Subject: Spraying drone for our contractors

Hello,

We rent spraying equipment to contractors who treat rice, maize and orchards. Tractors get stuck or crush the crop, so we want a battery-powered crop spraying drone of our own. We expect to take 400 a year.

It must carry 50 litres (50 kg) of spray and weigh 49 kg ready to fly with its battery and an empty tank. We need 2,200 N of peak lift for gusts and quick stops, and at least 7 minutes of hover with a full tank on one pack. It should put out at least 16 litres a minute. The pilot must be able to change the droplet size in flight and see how much liquid is left. It should hold its row to 10 cm, follow the ground, and notice obstacles ahead and behind.

One person packs it for the road without tools. Packed, with everything still on it, it may measure 1.3 x 1.2 x 0.9 m, to fit our pickup beds.

Our chargers take 18-cell packs of 66.6 V and 30 Ah, 275 x 120 x 330 mm, 15 kg. The pack maker will add whatever grips and contacts you need to the case. Packs are swapped every few minutes, in the field, with wet gloves.

Everything lives in pesticide mist and is hosed down daily, so the electrical equipment must meet IP67.

The builder is a light-metal and assembly shop. It can spend about 150,000 euros on tooling for the whole aircraft, and has some 5,000 machine hours a year free for it. We aim at a build cost of 6,000 euros without the battery.

Regards,
Purchasing, field equipment

---

**Seven minutes in the air**

The brief fixes the take-off mass: 49 kg plus 50 kg is 99 kg, or 971 N in hover. The pack holds 66.6 V x 30 Ah = 2.0 kWh, so seven minutes allow me 17 kW at most. That decides the propellers. Four of 56 inches sweep 6.35 m², and the ideal hover power is 971 x √(971 / (2 x 1.2 x 6.35)) = 7.8 kW. With about 61 % overall efficiency I draw 12.7 kW, which gives 9.4 minutes. Four of 40 inches would draw 1.4 times as much and stop after 6.7 minutes.

Eight rotors in stacked pairs could survive a motor failure. They also double the motors and speed controllers, and the lower propellers work in the wash of the upper ones. With 6,000 euros to spend I take four, and accept that a lost rotor means a lost aircraft. So that it falls on no one, the flight controller then stops the other three, and always holds the aircraft to 10 m/s, 10 m of height and a fence. Half a second to notice the loss and √(2 x 10 / 9.8) = 1.4 s of falling carry it (0.5 + 1.4) x 10 = 19 m. I double that for the tumble, and set the fence 40 m from people.

Peak lift is 550 N a rotor. I estimate 560 N for 37 N m at 2,300 rpm. A bought outrunner of 45 rpm/V gives 38 N m peak and 17 N m continuously, and drives the propeller directly, with no gearbox to seal. Hover needs 243/560 x 37 = 16 N m. Both margins are thin. The peak draws 37/0.212 = 175 A in the windings, within the controller's 200 A.

**Arms that have to pass each other**

The rotor centres stand about 1,690 mm apart across and 1,500 mm along, which leaves some 80 mm between front and rear discs. An arm folded along the body puts its rotor about 780 mm from its own corner, but the corners are only 534 mm apart, so front and rear arms must overlap. On a flat frame they would lie side by side. That adds a 134 mm motor pod on either side, and with the blades on the load becomes about 1.32 m wide, which fits the pickup neither way round.

So the two rails climb towards the tail by 10°. The rear corners sit 94 mm above the front ones, and the rear arms fold over the front arms. Both corner decks are pitched 6.5° nose-up, so the front arms rise and the rear arms fall, and the motors end within 20 mm of one height.

The tank stands between the rails and the battery behind it. Their moments about the middle nearly cancel: 50 kg x 45 mm forward against 15 kg x 172 mm aft. With an empty tank the centre of mass moves about 50 mm aft, and the rear rotors work harder.

**Thrust at the end of a long lever**

At the fold, peak thrust bends the arm with 550 N x 0.775 m = 426 N m. The arm is a roll-wrapped carbon tube, 45 mm outside and 41 mm inside. At the mouth of its sleeve it sees 550 x 670 / 2,780 mm³ = 133 MPa. An aluminium tube of that size would weigh about 0.2 kg more on each arm.

The fold is a fork and a tongue, both milled from 6061. The tongue is 54 mm high; over that depth the bending makes a couple of about 8 kN, so a thin hinge plate is out of the question. The 12 mm hinge pin sits 38 mm beside the arm's axis, which leaves the middle free for leads and hose. On the other side a lever hooks behind a catch pin. Its hook face is undercut by 3°, so load pulls it shut, and a spring plunger bolts it. The catch pin is an eccentric with 0.5 mm of throw, set at assembly and turned again as the fold wears.

The arms are swept by 39°, so thrust also twists each corner about its bolts: 550 N x 0.488 m = 268 N m. Four M6 screws resist that by friction. If they slip, two 8 mm dowels 48 mm apart take 5.6 kN each. The holes have a 0.5 mm chamfer, so a 4 mm web takes that at 200 MPa; a 2 mm web would see 465 MPa, beyond the yield of 6061. So the rail is an extrusion with a 4 mm outer web and a 2 mm inner one, and the same section, turned over, serves both sides.

**Sixteen hundred motor housings**

Each housing holds motor, controller and tube clamp. Milled from a block I guess an hour apiece, which is a third of the shop's free hours. So it is die-cast in A380, with 3 mm walls and 1.5° of draft, and only the motor's pilot, the tube's saddle, the threads and two breather holes are machined. One casting serves all four arms. Two ribs under its roof carry the thrust to the clamp. The controller's fins stand through a laser-cut floor into the rotor's wash.

The rotor shaft runs in two sealed 6003 bearings, 28 mm between centres. Spacers between both pairs of rings keep the end screw's pull off the balls.

Fork, tongue and leg sockets are milled, and each has one shape for all four corners. The trays are laser-cut and bent. I spend the injection moulds on the nose, chin and tail covers, the filler cap, and the atomizers' brackets and discs. The blades are bought.

**Droplets that can be changed in flight**

Pressure nozzles set the droplet by their hole and the pressure, so at a given flow a new size means a landing. A spinning disc sets it by speed. I hang one under each rear rotor, whose wash carries the spray down. At 10 L/min and 13,000 rpm the rim of a 78 mm disc runs at 53 m/s, and flinging the liquid takes 0.167 kg/s x 53 m/s x 0.039 m = 0.35 N m, or 470 W. A 500 W motor leaves 30 W for the drag of seal and air, which I have yet to work out; if that is too little, full flow needs a stronger motor. At the brief's 8 L/min a disc, the liquid takes only 376 W.

Two bought pumps of 10 L/min each feed the discs through a flow meter. The tank is rotomoulded HDPE, as its size and undercuts would make a blow mould expensive. Its floor falls to a spout, so the filter's drain cap empties it. It rests on four load cells, which report what is left; straps and shoulder screws keep it from lifting, and carry nothing at rest.

**Current and hoses through a hinge**

Hover draws 12,700 / 66.6 = 191 A. The battery slides down two acetal guides onto a floating 400 A socket, and two spring plungers lock it. Below the socket, two copper bars in a gasketed laminate tub share the current among four pairs of 10 mm² leads. The front pairs run inside the rails, and all four inside the arms. A fold draws out up to 95 mm of lead and hose, so each tube holds a coil with 160 mm of slack, between rubber bushes that grip it.

Two obstacle radars, a terrain radar and a camera are bought as sealed units, and two bought positioning antennas stand on the tail.

**Building and mending it**

Rails, crossmembers and forks are bolted together first, through the open forks. Skids, load cells and the bus follow, then the trays with their electronics. The arms are built on the bench, leads drawn in, and pinned into the forks. Covers, tank, blades and battery come last. In service two bolts free a skid, and one bolt, a plug and a hose free an atomizer.

**Against the brief**

- Payload: to be tested by filling; I estimate 53 L to the brim.
- Mass of 49 kg: missed. I estimate about 54.6 kg, 11 % over. To lose 5.6 kg, and what stronger motors add, the frame, folds, motor housings, landing gear, tank and covers must all become lighter, and their strength be worked out again; or can you live with the weight and the shorter hover it brings?
- Peak lift of 2,200 N: to be tested; 4 x 560 N by estimate.
- Hover: to be tested. At the heavier mass I expect 8.7 minutes if the pack is run flat, and just under 7 with a fifth kept in reserve. Hover torque then equals the motor's 17 N m rating, so a margin against heat is missed, and heating is the first thing to measure. The motor needs a higher continuous rating, to be set from that measurement, and will weigh more.
- Flow: 20 L/min by the pumps' rating; to be tested with hoses and discs.
- Droplet size by disc speed and liquid left by load cells: to be tested and calibrated.
- Row, ground and obstacles: to be tested.
- Packed size: met, about 1,160 x 1,050 x 810 mm with the blades on, where 1,300 x 1,200 x 900 mm is allowed.
- Packing by one person without tools: to be tested. The catches all work by hand, but the force to snap an arm into its clip is still unknown.
- Battery: its size is met, with 1 mm of room a side; swapping it with wet gloves is to be tested.
- IP67: to be tested. The covers only shed spray, so all the bought electrical equipment is ordered to that rating, down to the rotor motors, the battery's case and socket, and the satellite antennas on nose and tail. The bus in its tub and the coated board are our own, and have still to show it.
- Cost, tooling and machine hours: not worked out. The shared rail section, the single casting and the repeated corner pieces serve them. Before release, parts and moulds must be priced, and the machining added up against 5,000 / 400 = 12.5 hours an aircraft.

Other weak spots are mine too. The fold is unproven, so before its first flight each arm is pulled up at the rotor with 1.2 x 550 = 660 N, and must show no lasting bend or new play. The half second to notice a lost rotor is my assumption, and has to be tried on a tether. Protection of the arm leads is missed: they have only the battery's cut-out. A chafed lead could burn before it trips, so each arm needs a fuse at the bus bars, which holds 13,800 / 66.6 / 4 = 52 A in hover at the heavier mass and 180 A through a gust, and at the rear 8 A more for the atomizer. Two arms share each screw of the plus bar, so the fuses' rating, a divided bar and a tub with room for all four have to be worked out. The motors lean 4° by side, not by direction of spin, so they add no yaw control, and the flight controller is set to cancel the yaw that a roll command makes.

The model below doesn't have the arms' fuses, the stronger motors or the lighter parts yet. I won't release it until the fuses and the stronger motors are in, the stop after a lost rotor has been tried, the bus and the coated board have shown IP67, the cost, tooling and machine hours are worked out, and the weight is either brought down or accepted by you.

design.py (build123d, millimetres) builds the pieces and their assembly, and ends with product, the parts list, where each made piece names the folder of its shop programs. Its other words: bodies: what moves as one, the first standing still; joins: how the copies of a body hold; joints: a tree, each at 0 in the pose drawn; stops: copies that meet at the end of a range; springs: their two ends; cables: drawn only; order: each copy with the way it comes from, and how far; show: about six seconds of the product at work; carries: the load of its use; yearly: how many are made in a year; spec: the ratings, loads, sizes and flows of such a product; drives: what moves each axis; tools: tool points with their payload; balances: it walks, flies, swims or balances. Part 1 of 5:

FILE: design.py
"""Four-rotor crop spraying drone with a 50 litre tank, folding arms and two spinning atomizers. The nose points to -y."""

import functools
import math

from build123d import *


# Frame: two rails climb to the tail; at each end a deck of crossmember and arm roots lies nose-up.
MID_HEIGHT, DECK_Y, RAIL_SLOPE, DECK_PITCH = 527, 267, 10, 6.5
RAIL_IN, RAIL_W, RAIL_H, RAIL_WEB, RAIL_FLANGE, RAIL_OVERHANG = 143, 22, 64, 2, 4, 28
RAIL_OUTER_WEB = 4  # the arms' torque enters the rail by this web
CORNER_BOLT, CORNER_BORE, SPACER_D = 17, 30, 12  # half pitch of the four M6, and the cable way between them
DOWEL_D, DOWEL_Z, DOWEL_L, DOWEL_IN, GROMMET_SEAT = 8, 24, 40, 12, (37.5, 2.4)  # two dowels carry the arm's torque through the corner
PRESS, SLIP, LEAD_IN = 0.02, 0.03, 0.5  # holes for m6 pins are reamed this much under or over; the chamfer at the mouth of a fit
DECK_H, CROSS_W, CROSS_WALL, CROSS_END, CROSS_PAD, CROSS_PAD_X = 74, 54, 4, 10, 8, 86
TRAY_SCREWS = [(x, y) for x in (-48, 48) for y in (-14, 14)]
POST_X, POST_Y, NOSE_POST, TAIL_POST = 61, -5, 60, 20  # cover screws and their standoffs
NOSE_STAY, TAIL_STAY = (104, -100, 50), (100, -103, 60)  # standoffs from the trays to the covers' far ends: x, y, length
HOSE_RISE, FEED_WINDOW = (80, -42), (60, 30)  # the hoses' way through the rear tray, and the battery socket's through the crossmember
SOCKET_Y, SOCKET_SCREW_X, CARRIER_SCREW_X = -2, 45, 81

# Fold: x along the arm from the stop faces, y toward the pin.
FOLD_X, ARM_SWEEP, ARM_LENGTH, MOTOR_TWIST, FOLD_ANGLE = 243, 39, 775, 4, 138
PIN_AT, PIN_D, PIN_HEAD, PIN_SINK, EAR_R, EAR_LATCH = (15, 38), 12, 15, 2.5, 15, 52
TONGUE_H, TONGUE_PLAY, TONGUE_L, TONGUE_LEAD, SLEEVE_D, SLEEVE_L = 54, 0.15, 66, 0.8, 52, 105
ROOT_BACK, ROOT_WAIST, ROOT_RECESS, RECESS_FROM = 30, 60, 12, 17
ROOT_BORE, PIN_THREAD, PIN_WELL, CORNER_SEAT, CORNER_WELL = 55, 11, 16.5, 21.5, 13  # the corner bolts are driven through the open fork
ROOT_POCKETS, POCKET_H = [(-44, 24, 18), (-44, 10, 26), (-44, 0, 42)], 42  # from y, to y, depth; the middle step opens the bolts' wells; the lands above and below are the open stop
BUSH_D, BUSH_L, RELIEF_W, RELIEF_DEPTH, GRINDING_STOCK = 14, 12, 1.5, 0.3, 0.15
TUBE_D, TUBE_BORE, TUBE_FROM, TUBE_SHORT, TUBE_BOLT = 45, 41, 30, 70, 56
LINER_BORE, LINER_FLANGE, FERRULE_BORE, FERRULE_L, FERRULE_COLLAR = 34, 2, 36.4, 54, 1
LEAD_D, PHASE_D, SIGNAL_D, THIN_D, HOSE_D = 6.5, 5, 4, 3, 10
LANES = {"plus": (4.5, 4.2, LEAD_D), "minus": (4.5, -4.2, LEAD_D), "throttle": (-1.5, 9, SIGNAL_D), "atomizer": (-1.5, -9, THIN_D), "hose": (-5, 0, HOSE_D)}  # toward the pin, up, size
CABLE_BUSH_L, CABLE_BUSH_GRIP, ROOT_BUSH_X, POD_BUSH_X = 16, 0.4, 18, -112  # a rubber bush at either end of the arm grips them
CATCH_AT, CATCH_D, PIVOT_AT, PIVOT_D, PIVOT_R, PIVOT_SEAT, KNOCK_OUT = (13, -44), 8, (40, -44), 8, 8, 51, 6
CATCH_THROW, CATCH_JOURNALS, CATCH_PLAY, CATCH_HEAD, CATCH_SINK, CATCH_SLOT, CATCH_SCREW_Z = 0.5, (10, 6.5), 0.08, 12, 2, (2, 1.5), 31.5  # an eccentric
CATCH_THREAD, CATCH_END_PLAY, KEEPER = 6, 0.1, (9, 3.2, 0.8)  # a washer, screwed to the pin's tip, keeps it in the fork
LEVER_H, LEVER_END, LEVER_T, LATCH_OPEN = 30, 212, 4, 17
HOOK_IN, HOOK_TIP, HOOK_BITE, HOOK_THROAT, OVER_CENTRE = -33, 1.5, 4, 0.6, 3  # the bite counts from the catch pin's centre
SAFETY_AT, SAFETY_THREAD, SAFETY_PIN, SAFETY_L = (58, -38), 8, 4, 11.4  # a plunger under the tongue bolts the shut lever
GRIP_D, GRIP_HOLES = 7, [(LEVER_END - 12, 0, z) for z in (-6, 6)]
SPRING_X, SPRING_D, SPRING_WIRE, SPRING_COILS, SPRING_FREE, SPRING_SEAT = 27, 9, 1.2, 10, 32, 2
SPRING_FLOOR, SPRING_BOSS, SPRING_WINDOW = -47, 20, (15, 10)  # the lever's seat lies abreast of its pivot, where it doesn't swing sideways
CLIP_WALL, CLIP_W, CLIP_MOUTH, CLIP_TAB, CLIP_T = 8, 35, 33, 52, 6
PERCH_T, PERCH_FOOT, PERCH_BOLT, PERCH_HALF, PERCH_THREAD = 12, 10, 18, 7, 9  # one bracket at the middle of each rail carries two clips

# Motor housing: the origin is where the tube's axis meets the rotor's, x outward.
OCTAGON, OCTAGON_SIDE, HOUSING_NECK, HOUSING_LOW, HOUSING_TOP, HOUSING_BEVEL = 67, 28, (-72, 37), -31, 30, 7
HOUSING_WALL, HOUSING_ROOF, HOUSING_DRAFT, RIB_Y, RIB_LOW = 3, 4, 1.5, 31, 14
RIB_TIP, RIB_ROOT, RIB_KNEE = 2.2, 4, -50  # two ribs carry the thrust into the clamp, as deep as its wall, and grow shallower beyond the knee
CROTCH_END, CROTCH_HALF, CROTCH_DRAFT = -68, 4, 2  # metal fills the narrow angle between rib and cheek
CLAMP_FROM, CLAMP_TO, CLAMP_HALF, CLAMP_TOP, CLAMP_GAP, SADDLE = -122, -73, 35, 46, 1, 6
CLAMP_SCREWS = [(x, y) for x in (-112, -83) for y in (-28.5, 28.5)]
TWIST_SCREW_X, TWIST_HOLE, CLAMP_THREAD, FLOOR_THREAD, SADDLE_END = -97, 4.2, 15.5, 10, -69
FLOOR_SCREWS = [(x, y * side) for x, y in ((45, 42), (-27, 61)) for side in (-1, 1)]
SHEET, LAMP_AT, LAMP_D, LAMP_H, LAMP_HOLE, BREATHER_D, BREATHER_Z = 2.5, (34, 28), 18, 5, 12.3, 5, 8
ESC_SIZE, ESC_X, PHASE_Y, PHASE_PITCH, PHASE_PLUGS = (60, 94, 18), -14, 45, 13, (-34, -4)  # y and z of the motor's sockets
ESC_SINK, FIN_T, FIN_PITCH = (48, 70, 8), 1.6, 4  # the controller's fins stand through the floor, in the rotor's wash
ESC_SCREWS = [(ESC_X + x, y) for x in (-20, 20) for y in (-41.5, 41.5)]

# Motor and propeller
BELL_D, RING_LOW, CAP_LOW, CAP_TOP, RING_WALL = 120, 33, 72, 83, 2
VENTS, VENT_W, VENT_FROM, VENT_TOP = 24, 6, 34, 80
STATOR_D, STATOR_LOW, STATOR_H, COIL_END, SLOTS, MAGNETS, AIR_GAP = 110, 37, 30, 4, 36, 42, 0.5
BASE_D, BASE_T, HUB_D, HUB_TOP, PILOT_D, PILOT_H, LIP_D, STATOR_PCD = 76, 4, 44, 68, 42, 2, 31, 60
PILOT_RELIEF = 0.3  # under the pilot, so that the base seats on its flange alone
BEARING_BORE, BEARING_D, BEARING_W, BEARING_SPLIT, BEARING_TOP = 17, 35, 10, 22.8, 66  # 6003
BEARING_BOND, INNER_SPACER, SHAFT_SHORT = 0.02, (21, 17.2), 0.3  # the outer rings slide in, on retaining compound; the end screw clamps the inner ones
FLANGE_D, FLANGE_LOW, FLANGE_TOP, SHAFT_PILOT, SHAFT_THREAD, HOLDER_PCD, PLENUM_D = 40, 69, 75, 12, 17, 30, 52
HOLDER_T, HOLDER_W, HOLDER_HUB, BLADE_PIVOT, BLADE_STOP = 4, 30, 44, 47, 17.2
EYE_D, EYE_H, EYE_BORE, SHANK_W, SLIP_WASHER = 30, 16, 14, 39, 1
TRAILING_EDGE, EYE_PLAY, SPIGOT_D, SPIGOT_L = 0.6, 0.1, 11, 3.5  # the eye's faces take the blade's flapping, the sleeve's spigots its pull
BRAKE_PAD, BRAKE_D, BRAKE_WELL = 2.5, 19.5, (22, 2)  # a rubber washer, sunk in the eye, presses the slip washers
BLADE_ROWS = [  # from the pivot: station, chord, thickness, pitch, leading edge ahead, leading edge up, camber in percent; 560 N for 37 N m at 2,300 rpm
    (22, 37, 14, 0, 18.5, 0, 0), (60, 48, 12, 9, 21, 3, 2), (120, 80, 9.5, 16, 27, 6, 4), (190, 100, 8, 17, 30, 8, 4),
    (300, 92, 6.5, 14, 28, 8, 4), (450, 75, 5, 11.5, 23, 8, 4), (600, 54, 3.2, 9.5, 16, 8, 4), (664, 36, 2.2, 9, 9, 8, 4)]
ROTOR_POSE = {1: 108, -1: 82}  # blades from the arm, for rotors that turn left and right

# Atomizer, in the housing's coordinates
BRACKET_TOP, BRACKET_LOW, BRACKET_HALF, BRACKET_W, BRACKET_WALL = -39.5, -88, 69, 35, 2.5
BRACKET_FEET = [(x, y) for x in (-55, 55) for y in (-12.5, 12.5)]
DIAMOND, DIAMOND_R, STALK_SEAT = 19, 3.5, 17  # the recess on either side, in which the stalk's bolt and nut bear
STALK_D, STALK_WALL, STALK_TOP, STALK_LOW, STALK_BOLT = 28, 1.5, -54, -204, -68
CAN_D, CAN_BORE, CAN_TOP, CAN_CONE, CAN_SEAM, CAN_ROOF, CAN_LOW = 52, 46, -184, -209, -243, -212, -262
FEED_D, FEED_LOW, FEED_SPIGOT, FEED_PORT, FEED_OUTLET = 48, -282, 9, -272, 13
SPINNER_D, SPINNER_H, SPINNER_PCD, SPINDLE_D, SEAL_D, SEAL_H = 42, 36, 19, 6, 16, 7
DISC_D, DISC_TOP, DISC_T, DISC_SKIRT, DISC_LOW, DISC_HUB, VANES = 78, -286, 2, 64, -298, -284, 24
DISC_HUB_D, DISC_FLANGE, DISC_KEYS, DISC_COVER = 8, (20, 1.5), (6, 3, 14), 1.5  # the steel hub; its flange; number, size and circle of the holes in it; the acetal over it
HOSE_X, LEAD_X = 40, -32
COUPLER_AT, COUPLER_D, COUPLER_THREAD, COUPLER_L = (-6, 0, -104), 12, (10, 6), (26, 18)  # the motor's plug hangs in the stalk, below the bracket
SPINNER_LEAD, SPINNER_LEAD_D = 45, 5  # the motor's lead leaves its foot at this angle, between two screws
HOSE_GRIP, WEEP_D = 16, 3  # depth of a push-in socket for 10 mm tube; the can's drain

# Landing gear, in the deck's coordinates; the skid's corners stand over the floor
SKID_D, SKID_WALL, SKID_BEND, LEG_SPLAY = 28, 1.5, 60, 10
LEG_AT, LEG_SOCKET, LEG_DEPTH, LEG_BOLT, LEG_W = (155, -44), 62, 48, 36, 35
LEG_FOOT, LEG_FOOT_T, LEG_WELL = 88, 12, 11  # the outer screws are sunk in wells
LEG_SCREWS = [(x, y) for x in (99, 127) for y in (-9, 9)]  # a pair by either edge of the foot
SKID_CORNERS = [(203, -340, 160), (232, -312, -24), (221, -110, 99), (230, 190, 98), (262, 428, -70), (220, 345, 247)]

# Nose: corners of its facets on the right side, from the middle of the aircraft and over the floor
COVER_WALL = 2.5
NOSE_RIM = [(74, -440, 456), (131, -409, 456), (187, -355, 495), (190, -312, 524)]
NOSE_BACK, BEAK = -222, (58, -447, 456)
NOSE_CHEEK = [(190, NOSE_BACK, 524), (186, -271, 533), (143, NOSE_BACK, 574), (123, -317, 551), (99, -381, 508)]
NOSE_CROWN = [BEAK, (40, -436, 480), (66, -412, 500), (84, -360, 541), (106, -293, 582), (122, NOSE_BACK, 610), (134, NOSE_BACK, 456)]
NOSE_FIN = [(60, -443, 456), (72, -416, 504), (91, -363, 548), (114, -294, 591), (130, NOSE_BACK, 616), (152, NOSE_BACK, 520), (82, -425, 456),
            (44, -415, 490), (60, -358, 535), (84, -290, 578), (104, NOSE_BACK, 604), (60, NOSE_BACK, 456), (40, -430, 456)]
NOSE_TOWER = [(22, -390, 598), (39, -365, 598), (39, -330, 598), (22, -306, 598), (29, -426, 500), (76, -372, 500), (76, -300, 500), (30, -250, 500)]
CHIN = [(58, -416, 402), (140, -368, 402), (186, -332, 402), (187, -312, 402)]
CHIN_BEAK = [BEAK, (50, -427, 402), (142, -378, 406), (140, -368, 402), (100, -340, 402), (100, -340, 456)]
CHIN_BOSSES = [(x, y) for x, y in ((-138, -58), (138, -58), (-56, -112), (56, -112))]  # on the deck
VENT_SLOTS = [(158, 22), (174, 14)]  # on the deck
GNSS_Y, GNSS_D, GNSS_H, STUD_HOLE = -347, 62, 66, 13
CAMERA_Z, CAMERA_W, CAMERA_H, CAMERA_FACE, CAMERA_LAMPS, CAMERA_SCREWS = 430, 100, 40, -446, 32, (11, -13)
RADAR_Z, RADAR_W, RADAR_H, RADAR_T, RADAR_PITCH = 356, 96, 90, 26, 50
TONGUE_Y, TONGUE_W, TONGUE_LOW = -400, 70, 322  # the tray's tongue
TRAY_NECK, TRAY_T = 84, 3
FRONT_TRAY = [(TRAY_NECK, 27), (TRAY_NECK, -30), (160, -46), (160, -72), (112, -112), (70, -122)]

# Tail, on the rear deck
TAIL = [(188, 31, -37), (188, -50, -37), (128, -122, -37), (185, 28, 46), (185, -48, 46), (126, -112, 36), (160, 20, 68), (160, -44, 68), (100, -85, 62)]
TAIL_STEP = [(40, 40), (-42, 40), (-48, -37), (-140, -37)]  # the rim, from the side
RTK_X, RTK_Y, RTK_SEAT, RTK_D, RTK_H = 144, -22, 91, 30, 39
REAR_TRAY = [(TRAY_NECK, 27), (TRAY_NECK, -30), (189, -46), (189, -51), (129, -123), (70, -123)]
REAR_TONGUE_Y, REAR_RADAR_Z, TERRAIN_Y = 388, 462, -66

# Tank: corners of its facets on the right side
TANK_WALL, TANK_ROUND, TANK_BLEND, TANK_HALF, SHOULDER_HALF, TANK_BACK = 3.5, 12, 2.5, 135, 186, 106
SUMP_Y, SUMP_Z, BELLY_Z, BELLY_SLOPE = -100, 99, 144, 11  # behind the sump the belly clears the pumps
KEEL_Z, KEEL_RISE, KEEL_FALL = 93, 3, 2  # the sump's floor is a shallow V, which falls aft to the spout
HAUNCH_BACK, HAUNCH_HALF, HAUNCH_TOP, HAUNCH_SLOPE, HAUNCH_R = 170, 66, 388, 15, 10  # the tank reaches aft under the battery, and holds 53 litres to the brim
BACK_RIBS, BACK_RIB_DEPTH, BACK_RIB_R, BACK_RIB_FLANK = (435, 500, 560), 18, 6, 20  # they keep the full tank off the battery
TANK_LOWER = [(TANK_HALF, -152, 118), (104, -198, 118), (70, -180, SUMP_Z), (70, 70, SUMP_Z), (TANK_HALF, 70, 118), (HAUNCH_HALF, HAUNCH_BACK, 118),
              (TANK_HALF, -152, 660), (104, -198, 660), (TANK_HALF, 70, 660), (HAUNCH_HALF, HAUNCH_BACK, 660), (104, -198, 106)]
TANK_UPPER = [(SHOULDER_HALF, -134, 480), (100, -213, 480), (SHOULDER_HALF, 50, 480), (156, TANK_BACK + 2, 480), (SHOULDER_HALF, -134, 600), (100, -213, 670),
              (SHOULDER_HALF, 50, 735), (156, TANK_BACK + 2, 735), (100, -206, 712), (SHOULDER_HALF, -118, 735), (145, -110, 760), (145, 45, 760), (125, 92, 760)]
SHOULDER_FROM = -124  # ahead of this the shoulder is level
NECK_AT, NECK_LEAN, NECK_D, NECK_H, NECK_MOUTH, NECK_PITCH = (109, 2, 762), 10, 149, 30, 126, 6
BEAD_H, BEAD_CREST, BEAD_ANGLE, BEAD_PLAY, BEAD_TURNS, GROOVE_TURNS = 3.6, 1.8, 30, 1, 2, 4  # the cap's trapezoidal thread, with room for the neck's shrinkage
LID_D, LID_H, LID_WALL, LID_RIBS, LID_RIM, LID_DISH = 165, 36, 3, 36, 58, 5
GASKET_T, LIP_H, LIP_T = 2, 3.4, 1  # the strainer's rim, and its sealing lip as the cap folds it
VALVE_HOLE, VALVE_BORE = 10, 6  # air comes in as fast as the pumps draw
OUTLET_Z, OUTLET_END, OUTLET_D, OUTLET_BORE = 105, -72, 42, 24  # G1 1/4, at the tank's lowest point
SPOUT_D, SPOUT_FROM, SPOUT_END, SPOUT_SOCKET = 32, -140, -80, 16  # it has the size of a 32 mm PE pipe, for a socket-fusion fitting
UNION_L, UNION_GAP, UNION_GASKET = 14, 2, 2.4  # depth of a union nut; the room for its gasket, and the gasket
PUMP_AT, PUMP_D, PUMP_FROM, PUMP_TO, TEE_D, DRAIN_D, DRAIN_LOW = (-22, 103), 60, 34, 113, 44, 47, 60
PUMP_FOOT_X, PUMP_FOOT, DRIVER_ALONG, METER_Z, INSERT_PITCH = 78, 114, 162, 300, 40
FRONT_INSERT_Z, STRAP_Y, STRAP_LOW_Z, STRAP_Z, STRAP_W = 280, 32, 515, 612, 32
LEAD_CLIPS, LEAD_CLIP_ALONG, LEAD_CLIP_REACH = (225, 157), 26, 12  # heights, and the place across the front right facet
INSERT_D, INSERT_FLANGE, INSERT_T, INSERT_L = 10, 16, 2, 11
CELL_H, CELL_PITCH, CELLS_ALONG = 15, 44, (-105, 30)  # load cells on the rails
BUTTON_D, SHOE_T, SHOE_SEAT, SHOE_X, SHOE_END, SHOE_SCREW_X, SHOE_SCREWS = 12, 6, 2, (-13, 21), 13, 10, (-70, -5)  # from the rail's middle
TOE_ALONG, TOE_W, TOE_HOLE, TOE_SHOULDER = -177, 18, 8, (6, 20)  # a shoulder screw stands 1 over the shoe's toe

# Battery and wiring
BATTERY, BATTERY_Y, BATTERY_LOW, PLUG_Y, PLUG_Z = (275, 120, 330), 172, 400, 278, 652
GUIDE_W, GUIDE_LOW, GUIDE_TOP, GUIDE_HEAD, GUIDE_RIB, GUIDE_RIB_H, GUIDE_BOLTS, PLUNGER_Z = 60, 528, 640, 600, 24, 7, (542, 573), 620
GUIDE_LEAD, GUIDE_SINK, PLUNGER_THREAD, PLUNGER_TRAVEL = 3, 6.5, 17, 5
HANDLE_WELL, HANDLE_BAR = (130, 80, 50), (22, 14)
BLADE_PITCH, PILOT_X, PILOT_PIN, PILOT_L, FLOAT = 8, 27, 5, 28, 0.5  # the socket's blades, the pins that meet the plug first, and how far it can follow them
DATA_PIN, DATA_L, DATA_Y = 2, 12, 8  # four more pins, beside the pilots: CAN high and low, their ground, and the battery's wake line
SOCKET_BODY, SOCKET_PLINTH, SOCKET_FLANGE, SOCKET_NECK, SOCKET_WAY = (66, 28), (78, 40), (102, 46, 6), (56, 22), (70, 34)  # from the top down; its way through the tail cover
SOCKET_LEADS, SOCKET_LEAD_Z = {"power": (-20, 4), "data": (20, 3)}, 54  # keyed sockets in the plinth's back: x, lead
FOAM_T, FOAM_GAP = 3, 2  # gaskets of closed-cell EPDM, free and squeezed
BAR_L, BAR_W, BAR_T, BAR_LUGS, BAR_SCREWS, BAR_FEED, BAR_THREAD = 80, 16, 6, 33, (-20, -6), 13, 7
BARS = [(12, 12), (-12, 20)]  # plus and minus: height on the deck, and how far the carrier holds it off its back
TUB, TUB_WALL, TUB_END, TUB_ROUND, TUB_LID, TUB_SCREW_Y = (150, 56, 39), 4, 14, 5.5, 6, 23  # the carrier is a tub with a lid
TAB_W, TAB_T, TAB_SLOT = 20, 5, (23, 7)  # the socket's tabs, and their ways into the tub
LEAD_NOTCH, GLAND_KEY, GLAND_FLOOR, GLAND_PITCH = 10, 13.5, 9, 8  # a split gland in each notch seals two leads
BOARD_L, BOARD_W, BOARD_T, BOARD_Y, BOARD_HOLES, BOARD_POST = 130, 44, 1.6, -53, (60, 17), 6
MODULES = {"Flight controller": ((74, 42, 18), (0, -100)), "Power module": ((50, 36, 16), (100, -62)), "Radio receiver": ((46, 34, 14), (-100, -62)),
           "RTK receiver": ((60, 40, 16), (-95, -72))}
MODULE_PORTS = {  # keyed sockets on top; the throttles' are named after their arms
    "Flight controller": {"front right": (22, 12), "rear right": (8, 12), "rear left": (-8, 12), "front left": (-22, 12), "rear right atomizer": (30, 6), "rear left atomizer": (-30, 6),
                          "hub": (0, 0), "Power module": (30, -6), "Radio receiver": (-30, -6), "antenna": (14, -10), "battery": (-14, -10)},
    "Power module": {"battery": (20, 8), "payload": (0, 12), "hub": (0, 0), "flight": (-10, -10)},
    "Radio receiver": {"flight": (10, -10), "camera": (14, 4), -1: (-16, 2), 1: (-7, 2)}, "RTK receiver": {"hub": (-21, 0), -1: (-8, 0), 1: (8, 0)}}
SOCKET_D, SOCKET_BORE, SOCKET_H = 7, 5, 3
PAD_T, PORT_PITCH, PORT_ROW, TRAY_WAY, TAIL_WAY = 3, 15, 12, (56, -92), (70, -92)
WHIP_AT, WHIP_D, WHIP_L, WHIP_STUD = (150, -54), 9, 33, 6  # the radio's antennas hang under the tray, where they see aft past the tank
PHASE_HOLE, LEAD_HOLE, FLOOR_HOLE, HOSE_HOLE = 8, 12, 14, 16
GROMMETS = {8: (5, 12, 1.8), 12: (8, 16, 2), 14: (10, 18, 2), 16: (12, 21, 2), 30: (24, 37, 2.2)}  # hole: bore, flange across, flange thick

PITCHES = {3: 0.5, 4: 0.7, 5: 0.8, 6: 1, 8: 1.25, 10: 1.5}
CLEAR = {3: 3.4, 4: 4.5, 5: 5.5, 6: 6.6, 8: 8.5}
UP, DOWN = (Align.CENTER, Align.CENTER, Align.MIN), (Align.CENTER, Align.CENTER, Align.MAX)
CUT, SIDES = Mode.SUBTRACT, (-1, 1)


def sin(degrees):
    return math.sin(math.radians(degrees))


def cos(degrees):
    return math.cos(math.radians(degrees))


def tan(degrees):
    return math.tan(math.radians(degrees))


def spot(place, *point):
    return (place * Pos(*point)).position


def toward(point, way, across=None):
    """A place whose z points that way."""
    return Plane(point, x_dir=across, z_dir=way).location


RAIL_OUT, DECK_TOP = RAIL_IN + RAIL_W, DECK_H / 2
RAIL_HALF, RAIL_SKEW = DECK_Y / cos(RAIL_SLOPE), RAIL_SLOPE + DECK_PITCH
FLIP = Rot(180, 0, 0)
RAILS = Pos(0, 0, MID_HEIGHT) * Rot(RAIL_SLOPE, 0, 0)
FRONT = Pos(0, -DECK_Y, MID_HEIGHT - DECK_Y * tan(RAIL_SLOPE)) * Rot(-DECK_PITCH, 0, 0)
REAR = Pos(0, DECK_Y, MID_HEIGHT + DECK_Y * tan(RAIL_SLOPE)) * Rot(-DECK_PITCH, 0, 0) * Rot(0, 0, 180)
FOLD_IN_ROOT = Pos(FOLD_X - RAIL_OUT, 0, 0) * Rot(0, 0, -ARM_SWEEP)
NECK = Pos(NECK_AT) * Rot(0, NECK_LEAN, 0)
BELLY = Pos(0, SUMP_Y, BELLY_Z) * Rot(BELLY_SLOPE, 0, 0)
CORNER_BOLTS, DOWELS = [(y * CORNER_BOLT, z * CORNER_BOLT) for y in SIDES for z in SIDES], [(0, z * DOWEL_Z) for z in SIDES]
PHASES = [(ESC_X + k * PHASE_PITCH, PHASE_Y) for k in (-1, 0, 1)]
TRAY_LOW, SHOE_TOP = -DECK_TOP - TRAY_T, RAIL_H / 2 + CELL_H - SHOE_SEAT + SHOE_T
FOLDED = FOLD_IN_ROOT * Pos(*PIN_AT) * Rot(0, 0, FOLD_ANGLE) * Pos(*PIN_AT).inverse()
CLIP_ALONG = (RAIL_HALF * cos(RAIL_SKEW) - spot(FOLDED, 0, CLIP_TAB, 0).Y) / sin(FOLD_ANGLE - ARM_SWEEP)
CLIP_IN_ROOT = FOLDED * Pos(CLIP_ALONG, 0, 0) * Rot(0, 0, -90)  # x toward its mouth
PERCH_X, PERCH_TOP = spot(CLIP_IN_ROOT, -CLIP_TAB, 0, 0).X, RAIL_HALF * sin(RAIL_SKEW) - CLIP_T / 2
PERCH = Pos(0, 0, MID_HEIGHT) * Rot(-DECK_PITCH, 0, 0)
FLOOR_LOW, HOLDER_TOP = HOUSING_LOW - SHEET, CAP_TOP + HOLDER_T
BLADE_Z, STRAP_LOW = HOLDER_TOP + SLIP_WASHER + EYE_H / 2, HOLDER_TOP + 2 * SLIP_WASHER + EYE_H + EYE_PLAY
BEARING_LOW, WEB_FACE = HOUSING_TOP - PILOT_H, CROSS_W / 2 - CROSS_WALL
TOWER_TOP = NOSE_TOWER[0][2]


# ---------------------------------------------------------------- features that many pieces share


def turned(profile):
    """A solid of revolution about z, from corners (radius, z) or (radius, z, fillet)."""
    with BuildPart() as part:
        with BuildSketch(Plane.XZ):
            add(rounded(profile))
        revolve(axis=Axis.Z)
    return part.part


def ring(outer, bore, height, edge=0.0):
    with BuildPart() as part:
        Cylinder(outer / 2, height, align=UP)
        if edge:
            chamfer(part.edges().filter_by(GeomType.CIRCLE), edge)
        if bore:
            Hole(bore / 2)
    return part.part


def drilled(d, depth):
    """A blind hole down from z = 0, with the drill's point."""
    return turned([(0, 0), (d / 2, 0), (d / 2, -depth), (0, -depth - d / 2 / tan(70))])


def tapped(d, depth):
    """A blind tapped hole down from z = 0, drilled three pitches deeper."""
    core, end = (d - PITCHES[d]) / 2, -depth - 3 * PITCHES[d]
    return turned([(0, 0), (d / 2, 0), (d / 2, -depth), (core, -depth), (core, end), (0, end - core / tan(70))])


def lead_in(d, size=LEAD_IN):
    """The chamfer at the mouth of a hole that goes down from z = 0."""
    return turned([(0, 0), (d / 2 + size, 0), (d / 2, -size), (0, -size)])


def bevel(place, size, length):
    """What a straight chamfer takes off an edge along the place's y, with the metal toward -x and -z."""
    return place * Solid.extrude(Face(Wire.make_polygon([(x, -length / 2, z) for x, z in ((-size - 1, 1), (1, 1), (1, -size - 1))])), (0, length, 0))


def tapered(d, low, high, draft):
    """A drafted round boss or pin, d across at low and narrowing toward high."""
    return turned([(0, low), (d / 2, low), (d / 2 - abs(high - low) * tan(draft), high), (0, high)])


def relief(d, shoulder):
    """The undercut below a shoulder that the grinding wheel runs out in."""
    return Pos(0, 0, shoulder - RELIEF_W) * ring(d + 2, d - 2 * RELIEF_DEPTH, RELIEF_W)


def rounded(corners):
    """A face from corners (x, y) or (x, y, radius)."""
    with BuildSketch() as sketch:
        Polygon(*[c[:2] for c in corners], align=None)
        for corner in corners:
            if len(corner) > 2:
                fillet(sketch.vertices().sort_by_distance((*corner[:2], 0))[0], corner[2])
    face = sketch.face()
    return face if face.normal_at().Z > 0 else -face


def both_sides(points):
    return [*points, *[(-p[0], *p[1:]) for p in reversed(points)]]


def facets(corners, facing=0):
    """The outward planes of the faceted body through these corners; with facing 1 or -1, only those that look up or down."""
    with BuildPart() as hull:
        ConvexPolyhedron(corners)
    middle, planes = sum((Vector(c) for c in corners), Vector()) / len(corners), []
    for face in hull.faces():
        way = face.normal_at() * math.copysign(1, face.normal_at().dot(face.center() - middle))
        if not facing or way.Z * facing > 0.01:
            planes.append(Plane(face.center(), z_dir=way))
    return planes


def faceted(planes, inset=0.0, low=-150.0, high=900.0):
    """The solid that lies inset behind all these planes, between two heights."""
    solid = Solid.make_box(900, 900, high - low, Plane((-450, -450, low)))
    for plane in planes:
        solid = solid.split(plane.offset(-inset), Keep.BOTTOM)
    return solid


def across(profile, reach=500):
    """A side profile (y, z), drawn right across x."""
    return Solid.extrude(Face(Wire.make_polygon([(-reach, y, z) for y, z in profile])), (2 * reach, 0, 0))


def on_deck(points, deck=FRONT):
    return [tuple(spot(deck.inverse(), *p)) for p in points]


def on_fold(x, y):
    return tuple(spot(FOLD_IN_ROOT, x, y, 0))[:2]


# ---------------------------------------------------------------- standard parts


def screw(d, length, head, height, key, dome=False):
    with BuildPart() as part:
        Cylinder(d / 2, length, align=DOWN)
        Cylinder(head / 2, height, align=UP)
        fillet(part.edges().group_by(Axis.Z)[-1], height * (0.8 if dome else 0.1))
        with BuildSketch(Plane.XY.offset(height)):
            RegularPolygon(key / 2, 6, major_radius=False)
        extrude(amount=-0.55 * height, mode=CUT)
    return part.part


def cap_screw(d, length):  # ISO 4762
    head, key = {3: (5.5, 2.5), 4: (7, 3), 5: (8.5, 4), 6: (10, 5)}[d]
    return screw(d, length, head, d, key)


def button_screw(d, length):  # ISO 7380
    head, key = {3: (5.7, 2), 4: (7.6, 2.5), 5: (9.5, 3), 6: (10.5, 4), 8: (14, 5), 10: (17.5, 6)}[d]
    return screw(d, length, head, 0.55 * d, key, dome=True)


def tapping_screw(length):
    return screw(4.2, length, 8, 3.4, 2.5, dome=True)


def shoulder_screw(d, shoulder):  # DIN 923; its head bears on z = 0
    head, height, shank, length = {4: (8.5, 2.4, 5.5, 6), 5: (11, 2.7, 7, 7)}[d]
    with BuildPart() as part:
        add(turned([(0, height), (head / 2, height, 0.8), (head / 2, 0), (shank / 2, 0), (shank / 2, -shoulder), (d / 2, -shoulder), (d / 2, -shoulder - length), (0, -shoulder - length)]))
        with Locations((0, 0, height)):
            Box(head + 1, 1.2, height, mode=CUT)
    return part.part


def set_screw(d, length):  # ISO 4026
    with BuildPart() as part:
        add(turned([(0, 0), (d / 2, 0), (d / 2, 0.12 * d - length), (0.38 * d, -length), (0, -length)]))
        with BuildSketch():
            RegularPolygon(d / 4, 6, major_radius=False)
        extrude(amount=-0.6 * d, mode=CUT)
    return part.part


def socket_shoulder_screw():  # ISO 7379; its head bears on z = 0
    d, shoulder = TOE_SHOULDER
    with BuildPart() as part:
        add(screw(d, shoulder, 10, 4.5, 3))
        with Locations((0, 0, -shoulder)):
            Cylinder(2.5, 9.5, align=DOWN)
    return part.part


def dowel(d, length):  # ISO 8734
    return turned([(0, 0), (0.45 * d, 0), (d / 2, 0.2 * d), (d / 2, length, 0.08 * d), (0, length)])


def grommet(hole, sheet):
    """Its flange lies under a sheet on z = 0, and its barb snaps through the hole."""
    (bore, flange, t), r = GROMMETS[hole], hole / 2
    return turned([(bore / 2, -t, 0.4), (flange / 2, -t, 0.8), (flange / 2, 0), (r, 0), (r, sheet), (r + 1, sheet), (r - 0.5, sheet + 1.5), (bore / 2, sheet + 1.5)])


def hexagon(flats, height, bore, depth=None, stud=0):
    """A nut or a standoff."""
    with BuildPart() as part:
        with BuildSketch():
            RegularPolygon(flats / 2, 6, major_radius=False)
        extrude(amount=height)
        with Locations((0, 0, height)):
            Cylinder(bore / 2, depth or height, align=DOWN, mode=CUT)
        if stud:
            Cylinder(bore / 2, stud, align=DOWN)
    return part.part


def plunger_body(thread_d, pin_d, length, flats, height):
    """Of an index plunger; its hexagon bears on z = 0."""
    with BuildPart() as part:
        add(hexagon(flats, height, pin_d + 0.06))
        with Locations((0, 0, -length)):
            add(ring(thread_d, pin_d + 0.06, length))
    return part.part


def plunger_pin(pin_d, length, knob):
    tip, r = -length - PLUNGER_TRAVEL, pin_d / 2
    return turned([(0, tip), (r - 0.4, tip), (r, tip + 0.4), (r, knob[0][1]), *knob])


def make_heat_set_insert():  # M4 x 8
    return turned([(2, 0), (2.5, 0), (2.5, -8), (2, -8)])


def dome_nut(d):  # DIN 1587
    flats, depth = {4: (7, 5.5), 5: (8, 6)}[d]
    with BuildPart() as part:
        add(hexagon(flats, 0.8 * d, d))
        Cylinder(flats / 2 - 0.25, 2 * d, align=UP)
        fillet(part.edges().group_by(Axis.Z)[-1], flats / 2 - 0.3)
        Cylinder(d / 2, depth, align=UP, mode=CUT)
    return part.part


# ---------------------------------------------------------------- frame


def rail_section(side):
    """One extrusion serves both sides, with its thick web outward."""
    with BuildSketch() as section:
        RectangleRounded(RAIL_W, RAIL_H, 1.5)
        with Locations((side * (RAIL_WEB - RAIL_OUTER_WEB) / 2, 0)):
            RectangleRounded(RAIL_W - RAIL_WEB - RAIL_OUTER_WEB, RAIL_H - 2 * RAIL_FLANGE, 0.8, mode=CUT)
    return section.face()


def rail_holes():
    """Holes in the webs as (y, z, diameter inside, diameter outside), along the rail. Each bolt clamps the outer web through a spacer, which enters by the inner one."""
    ends = [RAILS.inverse() * deck for deck in (FRONT, REAR)]
    holes = [(spot(end, 0, 0, 0), CORNER_BORE, CORNER_BORE) for end in ends]
    holes += [(spot(end, 0, y, z), SPACER_D + 0.1, CLEAR[6]) for end in ends for y, z in CORNER_BOLTS]
    holes += [(spot(end, 0, y, z), DOWEL_D + SLIP, DOWEL_D + SLIP) for end in ends for y, z in DOWELS]
    holes += [(spot(RAILS.inverse(), 0, BATTERY_Y, z), SPACER_D + 0.1, CLEAR[5]) for z in GUIDE_BOLTS]
    bolts = [spot(RAILS.inverse(), 0, STRAP_Y, STRAP_LOW_Z), *[spot(RAILS.inverse() * PERCH, 0, 0, z * PERCH_BOLT) for z in SIDES]]
    holes += [(point, SPACER_D + 0.1, CLEAR[5]) for point in bolts]
    return [(p.Y, p.Z, inner, outer) for p, inner, outer in holes]


def rail(side):
    with BuildPart() as part:
        with BuildSketch(Plane.XZ):
            add(rail_section(side))
        extrude(amount=RAIL_HALF + RAIL_H, both=True)
        for deck in (FRONT, REAR):
            split(bisect_by=Plane(RAILS.inverse() * deck * toward((0, -RAIL_OVERHANG, 0), (0, 1, 0))))
        for y, z, inner, outer in rail_holes():
            for wall, d in ((-side, inner), (side, outer)):
                with Locations(toward((0, y, z), (wall, 0, 0))):
                    Cylinder(d / 2, RAIL_W, align=UP, mode=CUT)
        with Locations([(0, y + end * CELL_PITCH / 2, 0) for y in CELLS_ALONG for end in SIDES]):
            Cylinder(2, RAIL_H, align=UP, mode=CUT)
        with Locations((0, TOE_ALONG, 0)):
            Cylinder(2.5, RAIL_H, align=UP, mode=CUT)
        with Locations([toward((side * RAIL_W / 2, y, z), (side, 0, 0)) for y, z, inner, outer in rail_holes() if outer == DOWEL_D + SLIP]):
            add(lead_in(DOWEL_D + SLIP), mode=CUT)
    return part.part


def make_right_rail():
    return rail(1)


def make_left_rail():
    return rail(-1)


def make_rail_spacer():
    return ring(SPACER_D, 6.4, RAIL_W - RAIL_OUTER_WEB)


def crossmember_pocket():
    """The channel, seen from its open side; the pads at its ends take the leg screws."""
    end, wall, pad = RAIL_IN - CROSS_END, DECK_TOP - CROSS_WALL, DECK_TOP - CROSS_PAD
    return rounded(both_sides([(end, wall, 7.5), (end, -pad, 7.5), (CROSS_PAD_X + 4, -pad, 6), (CROSS_PAD_X - 4, -wall, 7.5)]))


def make_crossmember():
    with BuildPart() as part:
        Box(2 * RAIL_IN, CROSS_W, DECK_H)
        with BuildSketch(Plane.XZ.offset(-WEB_FACE)):
            add(crossmember_pocket())
        extrude(amount=CROSS_W, mode=CUT)
        for side in SIDES:
            with BuildSketch(Plane.YZ.offset(side * RAIL_IN)):
                Circle(CORNER_BORE / 2)
                with Locations(CORNER_BOLTS):
                    Circle(3)
                with Locations(DOWELS):
                    Circle((DOWEL_D + SLIP) / 2)
            extrude(amount=-side * 2 * CROSS_END, mode=CUT)
            with Locations([toward((side * RAIL_IN, y, z), (side, 0, 0)) for y, z in DOWELS]):
                add(lead_in(DOWEL_D + SLIP), mode=CUT)
        with BuildSketch():  # bottom flange: legs and tray
            with Locations(both_sides(LEG_SCREWS)):
                Circle(3)
            with Locations(TRAY_SCREWS):
                Circle(2)
        extrude(amount=-DECK_H, mode=CUT)
        with BuildSketch():  # top flange: cover posts, battery socket and its neck
            with Locations(both_sides([(POST_X, POST_Y), (SOCKET_SCREW_X, SOCKET_Y)])):
                Circle(2)
            with Locations((0, SOCKET_Y)):
                RectangleRounded(*FEED_WINDOW, 6)
        extrude(amount=DECK_H, mode=CUT)
        with BuildSketch(Plane.XZ):  # web: bus carrier
            with Locations(both_sides([(CARRIER_SCREW_X, 0)])):
                Circle(2)
        extrude(amount=-CROSS_W, mode=CUT)
    return part.part


def root_outline():
    reach, far = PIN_AT[0] + EAR_R, PIN_AT[1] + EAR_R
    return rounded([(0, -ROOT_BACK), (*on_fold(-4, -EAR_LATCH), 20), (*on_fold(reach, -EAR_LATCH), 12), (*on_fold(reach, far), EAR_R - 1),
                    (*on_fold(-10, far), 6), (ROOT_WAIST, ROOT_BACK, 20), (0, ROOT_BACK)])


def root_recess():
    return rounded([(RECESS_FROM, 4 - ROOT_BACK, 6.5), (*on_fold(-6, 6 - EAR_LATCH), 6.5), (*on_fold(-6, 20), 6.5), (ROOT_WAIST, ROOT_BACK - 7, 6.5), (RECESS_FROM, ROOT_BACK - 7, 6.5)])


def root_pocket(start, end):
    """A pocket behind the stop face, seen along the arm."""
    return rounded([(y, z * POCKET_H / 2, 10.5) for y, z in ((start, -1), (end, -1), (end, 1), (start, 1))])


CATCH_AXIS, FORK_HALF = (CATCH_AT[0], CATCH_AT[1] + CATCH_THROW), TONGUE_H / 2 + TONGUE_PLAY
CATCH_TIP = CATCH_SINK - DECK_TOP - CATCH_END_PLAY
CATCH_SCREW = toward((PIN_AT[0] + EAR_R, CATCH_AXIS[1], CATCH_SCREW_Z), (1, 0, 0))  # where its thread enters the ear


def make_arm_root():
    with BuildPart() as part:
        extrude(root_outline(), DECK_TOP, both=True)
        with Locations(FOLD_IN_ROOT):
            Box(4 * EAR_R, 4 * EAR_LATCH, 2 * FORK_HALF, align=(Align.MIN, Align.CENTER, Align.CENTER), mode=CUT)
        for start, end, depth in ROOT_POCKETS:
            extrude(FOLD_IN_ROOT * (Plane.YZ * root_pocket(start, end)), -depth, mode=CUT)
        for side in SIDES:
            extrude(Pos(0, 0, side * DECK_TOP) * root_recess(), -side * ROOT_RECESS, mode=CUT)
            add(bevel(FOLD_IN_ROOT * toward((PIN_AT[0] + EAR_R, 0, side * FORK_HALF), (0, 0, -side), (1, 0, 0)), TONGUE_LEAD, 4 * EAR_LATCH), mode=CUT)
            with Locations(FOLD_IN_ROOT * toward((*PIN_AT, side * PIN_SEAT), (0, 0, side))):
                Cylinder(PIN_WELL / 2, PIN_SINK, align=UP, mode=CUT)
                add(lead_in(PIN_D), mode=CUT)
        with Locations(FOLD_IN_ROOT * Pos(*PIN_AT)):
            Cylinder(PIN_D / 2, DECK_H, mode=CUT)
        with Locations(FOLD_IN_ROOT * Pos(*CATCH_AXIS)):  # the catch pin's two journals
            Cylinder(CATCH_JOURNALS[0] / 2, DECK_TOP, align=UP, mode=CUT)
            Cylinder(CATCH_JOURNALS[1] / 2, DECK_TOP, align=DOWN, mode=CUT)
        with Locations([FOLD_IN_ROOT * toward((*CATCH_AXIS, side * (DECK_TOP - CATCH_SINK)), (0, 0, side)) for side in SIDES]):  # for its head and its keeper
            Cylinder(CATCH_HEAD / 2 + 0.25, CATCH_SINK, align=UP, mode=CUT)
        with Locations(FOLD_IN_ROOT * Pos(*CATCH_AXIS, DECK_TOP - CATCH_SINK)):
            add(lead_in(CATCH_JOURNALS[0]), mode=CUT)
        with Locations(FOLD_IN_ROOT * CATCH_SCREW):
            Cylinder(2.5, PIN_AT[0] + EAR_R - CATCH_AT[0], align=DOWN, mode=CUT)
        with Locations(Rot(0, 90, 0)):
            Cylinder(CORNER_BORE / 2, ROOT_BORE, align=UP, mode=CUT)
            Cylinder(GROMMET_SEAT[0] / 2, GROMMET_SEAT[1], align=UP, mode=CUT)
        with Locations([toward((0, y, z), (-1, 0, 0)) for y, z in DOWELS]):
            add([drilled(DOWEL_D - PRESS, DOWEL_IN + 1), lead_in(DOWEL_D - PRESS)], mode=CUT)
        with Locations([toward((CORNER_SEAT, y, z), (1, 0, 0)) for y, z in CORNER_BOLTS]):
            Cylinder(CLEAR[6] / 2, CORNER_SEAT, align=DOWN, mode=CUT)
            Cylinder(CORNER_WELL / 2, FOLD_X - RAIL_IN, align=UP, mode=CUT)
    return part.part


def catch_pin_ends():
    """Profiles of the tip and the head, about the journals' axis, each from its free end."""
    wide, narrow = ((d - CATCH_PLAY) / 2 for d in CATCH_JOURNALS)
    seat, neck = DECK_TOP - CATCH_SINK, TONGUE_H / 2 - 1
    return ([(narrow - LEAD_IN, CATCH_TIP), (narrow, CATCH_TIP + 1), (narrow, -neck)],
            [(CATCH_HEAD / 2, DECK_TOP), (CATCH_HEAD / 2, seat), (wide, seat), (wide, neck)])


def make_catch_pin():
    """An eccentric: turned by its slot, it draws the hook tight to about 1 kN, and takes up wear. A set screw holds the setting; head and keeper hold it in the fork."""
    tip, head = catch_pin_ends()
    with BuildPart() as part:
        Cylinder(CATCH_D / 2, 2 * head[-1][1])
        with Locations((0, CATCH_THROW, 0)):
            add([turned([(0, end[0][1]), *end, (0, end[-1][1])]) for end in (tip, head)])
        with Locations((0, CATCH_THROW, DECK_TOP)):
            Box(2 * CATCH_HEAD, *CATCH_SLOT, align=DOWN, mode=CUT)
        with Locations(Pos(0, CATCH_THROW, CATCH_TIP) * FLIP):
            add(tapped(3, CATCH_THREAD), mode=CUT)
    return part.part


def sleeve_outline():
    """The tongue from above: stop face, pin lug with the heel that ends the fold, and the latch's lug."""
    half, lean = SLEEVE_D / 2, 180 - FOLD_ANGLE
    heel = lambda y: PIN_AT[0] + (PIN_AT[0] - (y - PIN_AT[1]) * sin(lean)) / cos(lean)
    top, lug, low = PIN_AT[1] + EAR_R - 0.5, PIVOT_AT[0] - PIVOT_R, PIVOT_AT[1] - PIVOT_R
    return rounded([(0, -half), (lug, -half, 7.5), (lug, low, PIVOT_R - 0.5), (TONGUE_L, low, PIVOT_R - 0.5), (TONGUE_L, half), (heel(half), half, 7.5), (heel(top), top, EAR_R - 2), (0, top, EAR_R)])


LINER_L = TUBE_FROM - LINER_FLANGE

def make_arm_sleeve():
    half, top = SLEEVE_D / 2, TONGUE_H / 2
    with BuildPart() as part:
        extrude(sleeve_outline(), top, both=True)
        with BuildSketch(Plane.YZ.offset(TONGUE_L)):
            Circle(half)
        extrude(amount=SLEEVE_L - TONGUE_L)
        with Locations((0, -half, 0)):
            Box(2 * TONGUE_L, SLEEVE_D, LEVER_H + 0.4, align=(Align.CENTER, Align.MAX, Align.CENTER), mode=CUT)
        bore = TUBE_D / 2 + 0.05  # bond line
        with Locations(Rot(0, 90, 0)):
            add(turned([(0, 0), (TUBE_BORE / 2, 0), (TUBE_BORE / 2, LINER_L), (bore, LINER_L), (bore, SLEEVE_L - 0.8), (bore + 0.8, SLEEVE_L), (0, SLEEVE_L)]), mode=CUT)
        for centre, d in ((PIN_AT, BUSH_D), (PIVOT_AT, KNOCK_OUT), (SAFETY_AT, SAFETY_THREAD), ((TUBE_BOLT, 0), 5)):
            with Locations(centre):
                Hole(d / 2)
        with Locations((*PIVOT_AT, top)):  # the latch's pivot is pressed down to this step
            Cylinder((PIVOT_D - PRESS) / 2, PIVOT_SEAT, align=DOWN, mode=CUT)
            add(lead_in(PIVOT_D - PRESS), mode=CUT)
        for side in SIDES:
            add(bevel(toward((0, 0, side * top), (0, 0, side), (-1, 0, 0)), TONGUE_LEAD, 4 * EAR_LATCH), mode=CUT)
            with Locations(toward((*PIN_AT, side * top), (0, 0, side))):
                add(lead_in(BUSH_D), mode=CUT)
        with Locations(toward((SPRING_X, -half, 0), (0, 1, 0))):
            Cylinder(SPRING_D / 2 + 0.25, SPRING_SEAT, align=UP, mode=CUT)
    return part.part


def liner_profile():
    """From the bell mouth along the bore, and back along the outside."""
    bore, r = LINER_BORE / 2, TUBE_BORE / 2 - 0.06
    return [(bore + 2.6, 0.3), (bore + 1.2, 2.5), (bore + 0.3, 6), (bore, 10), (bore, TUBE_FROM - 2), (bore + 2, TUBE_FROM),
            (TUBE_D / 2 - 0.1, TUBE_FROM), (TUBE_D / 2 - 0.1, LINER_L), (r, LINER_L), (r, 1.3), (r - 0.3, 0.3)]


def make_cable_liner():
    """Leads and hose slide in it as the arm folds; the tube's end traps its flange."""
    return turned(liner_profile())


def cable_bush(bore):
    """About its middle. It is slit to its holes; the two that a front arm doesn't use stay plugged."""  # slits and plugs are left out
    with BuildPart() as part:
        Cylinder((bore + CABLE_BUSH_GRIP) / 2, CABLE_BUSH_L)
        chamfer(part.edges().filter_by(GeomType.CIRCLE), 1)
        for x, y, d in LANES.values():
            with Locations((x, y)):
                Hole(d / 2)
    return part.part


FERRULE_HOLE = toward((TUBE_BORE / 2, 0, TWIST_SCREW_X + TUBE_SHORT), (1, 0, 0))


def ferrule_profile():
    """From the collar's mouth along the bore, and back along the outside."""
    bore, r, end = FERRULE_BORE / 2, TUBE_BORE / 2 - 0.05, -FERRULE_L
    return [(bore + 0.8, FERRULE_COLLAR), (bore, FERRULE_COLLAR - 0.8), (bore, end + 3), (bore + 1.2, end), (r - LEAD_IN, end), (r, end + LEAD_IN), (r, 0),
            (TUBE_D / 2 - 0.5, 0), (TUBE_D / 2 - 0.5, FERRULE_COLLAR)]


def make_tube_ferrule():
    """Bonded into the tube's outer end, it backs the wall against the housing's clamp; the anti-twist screw pins both."""
    with BuildPart() as part:
        add(turned(ferrule_profile()))
        with Locations(FERRULE_HOLE):
            Cylinder(TWIST_HOLE / 2, TUBE_BORE / 2, align=DOWN, mode=CUT)
    return part.part


PIN_SHANK, PIN_SEAT = PIN_D - 0.02, DECK_TOP - PIN_SINK


def hinge_pin_profile(stock=0.0):
    r = PIN_SHANK / 2 + stock
    return [(0, DECK_TOP), (PIN_HEAD / 2 - 0.5, DECK_TOP), (PIN_HEAD / 2, DECK_TOP - 0.5), (PIN_HEAD / 2, PIN_SEAT), (r, PIN_SEAT), (r, 1 + 2 * stock - PIN_SEAT), (PIN_SHANK / 2 - 0.5, -PIN_SEAT), (0, -PIN_SEAT)]


def make_hinge_pin():
    with BuildPart() as part:
        add(turned(hinge_pin_profile()))
        add(relief(PIN_SHANK, PIN_SEAT), mode=CUT)
        with Locations(Pos(0, 0, -PIN_SEAT) * FLIP):
            add(tapped(5, PIN_THREAD), mode=CUT)
    return part.part


HOOK_SEAT = CATCH_AT[1] + CATCH_D / 2 + HOOK_THROAT


def hook_face(y):
    """It touches the catch pin, and is undercut so that the lever shuts past dead centre: the arm's load pulls it shut."""
    return CATCH_AT[0] - CATCH_D / 2 / cos(OVER_CENTRE) - (y - CATCH_AT[1]) * tan(OVER_CENTRE), y


def hook_back(x):
    """It lies on the tongue when the lever is open."""
    return x, PIVOT_AT[1] + (-SLEEVE_D / 2 - PIVOT_AT[1] - (PIVOT_AT[0] - x) * sin(LATCH_OPEN)) / cos(LATCH_OPEN)


def lever_outline():
    """Hook with its ramp, the spring's boss, hub, and the handle that lies on the sleeve and flares for a finger."""
    (x, y), bite, side = PIVOT_AT, hook_face(CATCH_AT[1] - HOOK_BITE), -SLEEVE_D / 2
    heel = HOOK_TIP + (HOOK_IN - hook_back(HOOK_TIP)[1]) / tan(LATCH_OPEN)
    return rounded([hook_back(HOOK_TIP), (HOOK_TIP, HOOK_SEAT + 1), (bite[0] - 1.5, bite[1]), bite, (*hook_face(HOOK_SEAT), 2.6), (SPRING_BOSS, HOOK_SEAT, 2.6),
                    (SPRING_BOSS, y - PIVOT_R, 3), (x + 12, y - PIVOT_R, 6), (x + 44, side - LEVER_T, 20), (LEVER_END - 24, side - LEVER_T, 20), (LEVER_END, side - LEVER_T - 6, 1.5),
                    (LEVER_END, side - 6, 1.5), (LEVER_END - 24, side, 20), (x + 18, side, 10), (x + 2, HOOK_IN, 10), (heel, HOOK_IN)])


def spring_window():
    """The spring stands free in it, wherever the lever is; it lies on the mouth of the seat."""
    length, width = SPRING_WINDOW
    with BuildSketch(Plane((SPRING_X - (length - width) / 2, SPRING_FLOOR + SPRING_SEAT, 0), (1, 0, 0), (0, 1, 0))) as sketch:
        SlotOverall(length, width)
    return sketch.sketch.face()


def make_latch_lever():
    with BuildPart() as part:
        extrude(lever_outline(), LEVER_H / 2, both=True)
        with Locations(PIVOT_AT):
            Hole(PIVOT_D / 2 + 0.05)
        with Locations(SAFETY_AT):
            Hole(SAFETY_PIN / 2 + 0.2)
        extrude(spring_window(), -SPRING_FLOOR, mode=CUT)
        with Locations(toward((SPRING_X, SPRING_FLOOR, 0), (0, 1, 0))):
            Cylinder(SPRING_D / 2 + 0.25, SPRING_SEAT, align=UP, mode=CUT)
        with Locations([toward(point, (0, -1, 0)) for point in GRIP_HOLES]):
            Cylinder(GRIP_D / 2, SLEEVE_D, align=UP, mode=CUT)
    return part.part


SPRING_L = SPRING_SEAT - SLEEVE_D / 2 - SPRING_FLOOR


def make_latch_spring():
    """34 N with the lever shut, 49 N with it open."""
    return ring(SPRING_D, SPRING_D - 2 * SPRING_WIRE, SPRING_L)


def arm_tube(side):
    with BuildPart() as part:
        with BuildSketch(Plane.YZ.offset(-TUBE_SHORT)):
            Circle(TUBE_D / 2)
            Circle(TUBE_BORE / 2, mode=CUT)
        extrude(amount=TUBE_FROM + TUBE_SHORT - ARM_LENGTH)
        with Locations(Pos(TUBE_BOLT - ARM_LENGTH, 0, 0) * Rot(-side * MOTOR_TWIST, 0, 0)):
            Cylinder(2.6, SLEEVE_D, mode=CUT)
        with Locations((TWIST_SCREW_X, 0, 0)):
            Cylinder(TWIST_HOLE / 2, TUBE_D, align=DOWN, mode=CUT)
    return part.part


def make_arm_clip():
    """The folded arm's tube lies along y, and snaps in from x."""
    r, half = TUBE_D / 2, CLIP_MOUTH / 2
    lip = math.sqrt(r ** 2 - half ** 2)
    with BuildPart() as part:
        with BuildSketch(Plane.XZ):
            Circle(r + CLIP_WALL)
            Rectangle(CLIP_TAB + PERCH_HALF, CLIP_T, align=(Align.MAX, Align.CENTER))
            Circle(r, mode=CUT)
            add(rounded([(0, 0), (lip, -half), (lip + r, -half - r * tan(30)), (lip + r, half + r * tan(30)), (lip, half)]), mode=CUT)
        extrude(amount=CLIP_W / 2, both=True)
        with Locations((-CLIP_TAB, 0)):
            Hole(CLEAR[5] / 2)
    return part.part


def perch_outline():
    """From the rail's outer face round the tank's shoulder up to one clip's tab, and down to the other's."""
    inner, outer = PERCH_X - PERCH_HALF, PERCH_X + PERCH_HALF
    half = [(PERCH_FOOT, PERCH_BOLT + 6, 8), (outer, PERCH_TOP - 14, 8), (outer, PERCH_TOP), (inner, PERCH_TOP), (0, RAIL_H / 2 - 1)]
    return rounded(half + [(x, -z, *edge) for x, z, *edge in reversed(half)])


PERCH_ENDS = [toward((PERCH_X, 0, z * PERCH_TOP), (0, 0, z)) for z in SIDES]


def make_clip_bracket():
    with BuildPart() as part:
        extrude(Plane.XZ * perch_outline(), PERCH_T / 2, both=True)
        with Locations([toward((0, 0, z * PERCH_BOLT), (1, 0, 0)) for z in SIDES]):
            Cylinder(2.5, PERCH_FOOT + 2, align=UP, mode=CUT)
        with Locations(PERCH_ENDS):
            add(tapped(5, PERCH_THREAD), mode=CUT)
    return part.part


# ---------------------------------------------------------------- motor housing

HOUSING_PLAN = [(OCTAGON, OCTAGON_SIDE), (OCTAGON_SIDE, OCTAGON), (-OCTAGON_SIDE, OCTAGON)]
STEP_FOOT = HOUSING_NECK[0] + (CLAMP_GAP - HOUSING_LOW) * tan(3)


def drafted(plan, low, high, draft, bevel=0):
    """The planes of a prism that narrows upward, with a bevel round its top."""
    planes = [Plane((0, 0, high), z_dir=(0, 0, 1))]
    for a, b in zip(plan, plan[1:] + plan[:1]):
        out = Vector(b[1] - a[1], a[0] - b[0]).normalized()
        planes.append(Plane((*a, low), z_dir=out + Vector(0, 0, tan(draft))))
        if bevel:
            planes.append(Plane(Vector(*a, high - bevel) - out * (high - bevel - low) * tan(draft), z_dir=out + Vector(0, 0, 1)))
    return planes


def oblong(x0, x1, half):
    return [(x0, -half), (x1, -half), (x1, half), (x0, half)]


def housing_planes():
    tail = Vector(*HOUSING_NECK) + (Vector(*HOUSING_NECK) - Vector(*HOUSING_PLAN[-1])) * 0.3
    half = [*HOUSING_PLAN, (tail.X, tail.Y)]
    return drafted([*half, *[(x, -y) for x, y in reversed(half)]], HOUSING_LOW, HOUSING_TOP, HOUSING_DRAFT, HOUSING_BEVEL)


def housing_below():
    """All that lies under the housing's stepped rim."""
    rim = [(-300, CLAMP_GAP), (HOUSING_NECK[0], CLAMP_GAP), (STEP_FOOT, HOUSING_LOW), (300, HOUSING_LOW), (300, -200), (-300, -200)]
    return Rot(0, 0, -90) * across(rim)


def housing_room(wall=HOUSING_WALL):
    ends = [Plane((CLAMP_TO - wall, 0, CLAMP_GAP), z_dir=(-1, 0, tan(HOUSING_DRAFT))), Plane((0, 0, HOUSING_TOP - HOUSING_ROOF + HOUSING_WALL))]
    return faceted(housing_planes() + ends, wall, low=-60)


def clamp_room():
    return faceted(drafted(oblong(CLAMP_FROM + SADDLE, CLAMP_TO - SADDLE, CLAMP_HALF - HOUSING_WALL), CLAMP_GAP, CLAMP_TOP - HOUSING_ROOF, 2), low=-10)


def saddle(stock=0.0):
    return Pos(SADDLE_END, 0, 0) * Rot(0, -90, 0) * Solid.make_cylinder(TUBE_D / 2 - stock, 200)


def housing_body():
    with BuildPart() as part:
        add(faceted(housing_planes(), low=HOUSING_LOW))
        add(faceted(drafted(oblong(CLAMP_FROM, CLAMP_TO, CLAMP_HALF), CLAMP_GAP, CLAMP_TOP, 1, 2), low=0))
    return part.part


CLAMP_WAIST = (CLAMP_TOP + CLAMP_GAP) / 2  # where the two pins of a cored screw hole meet
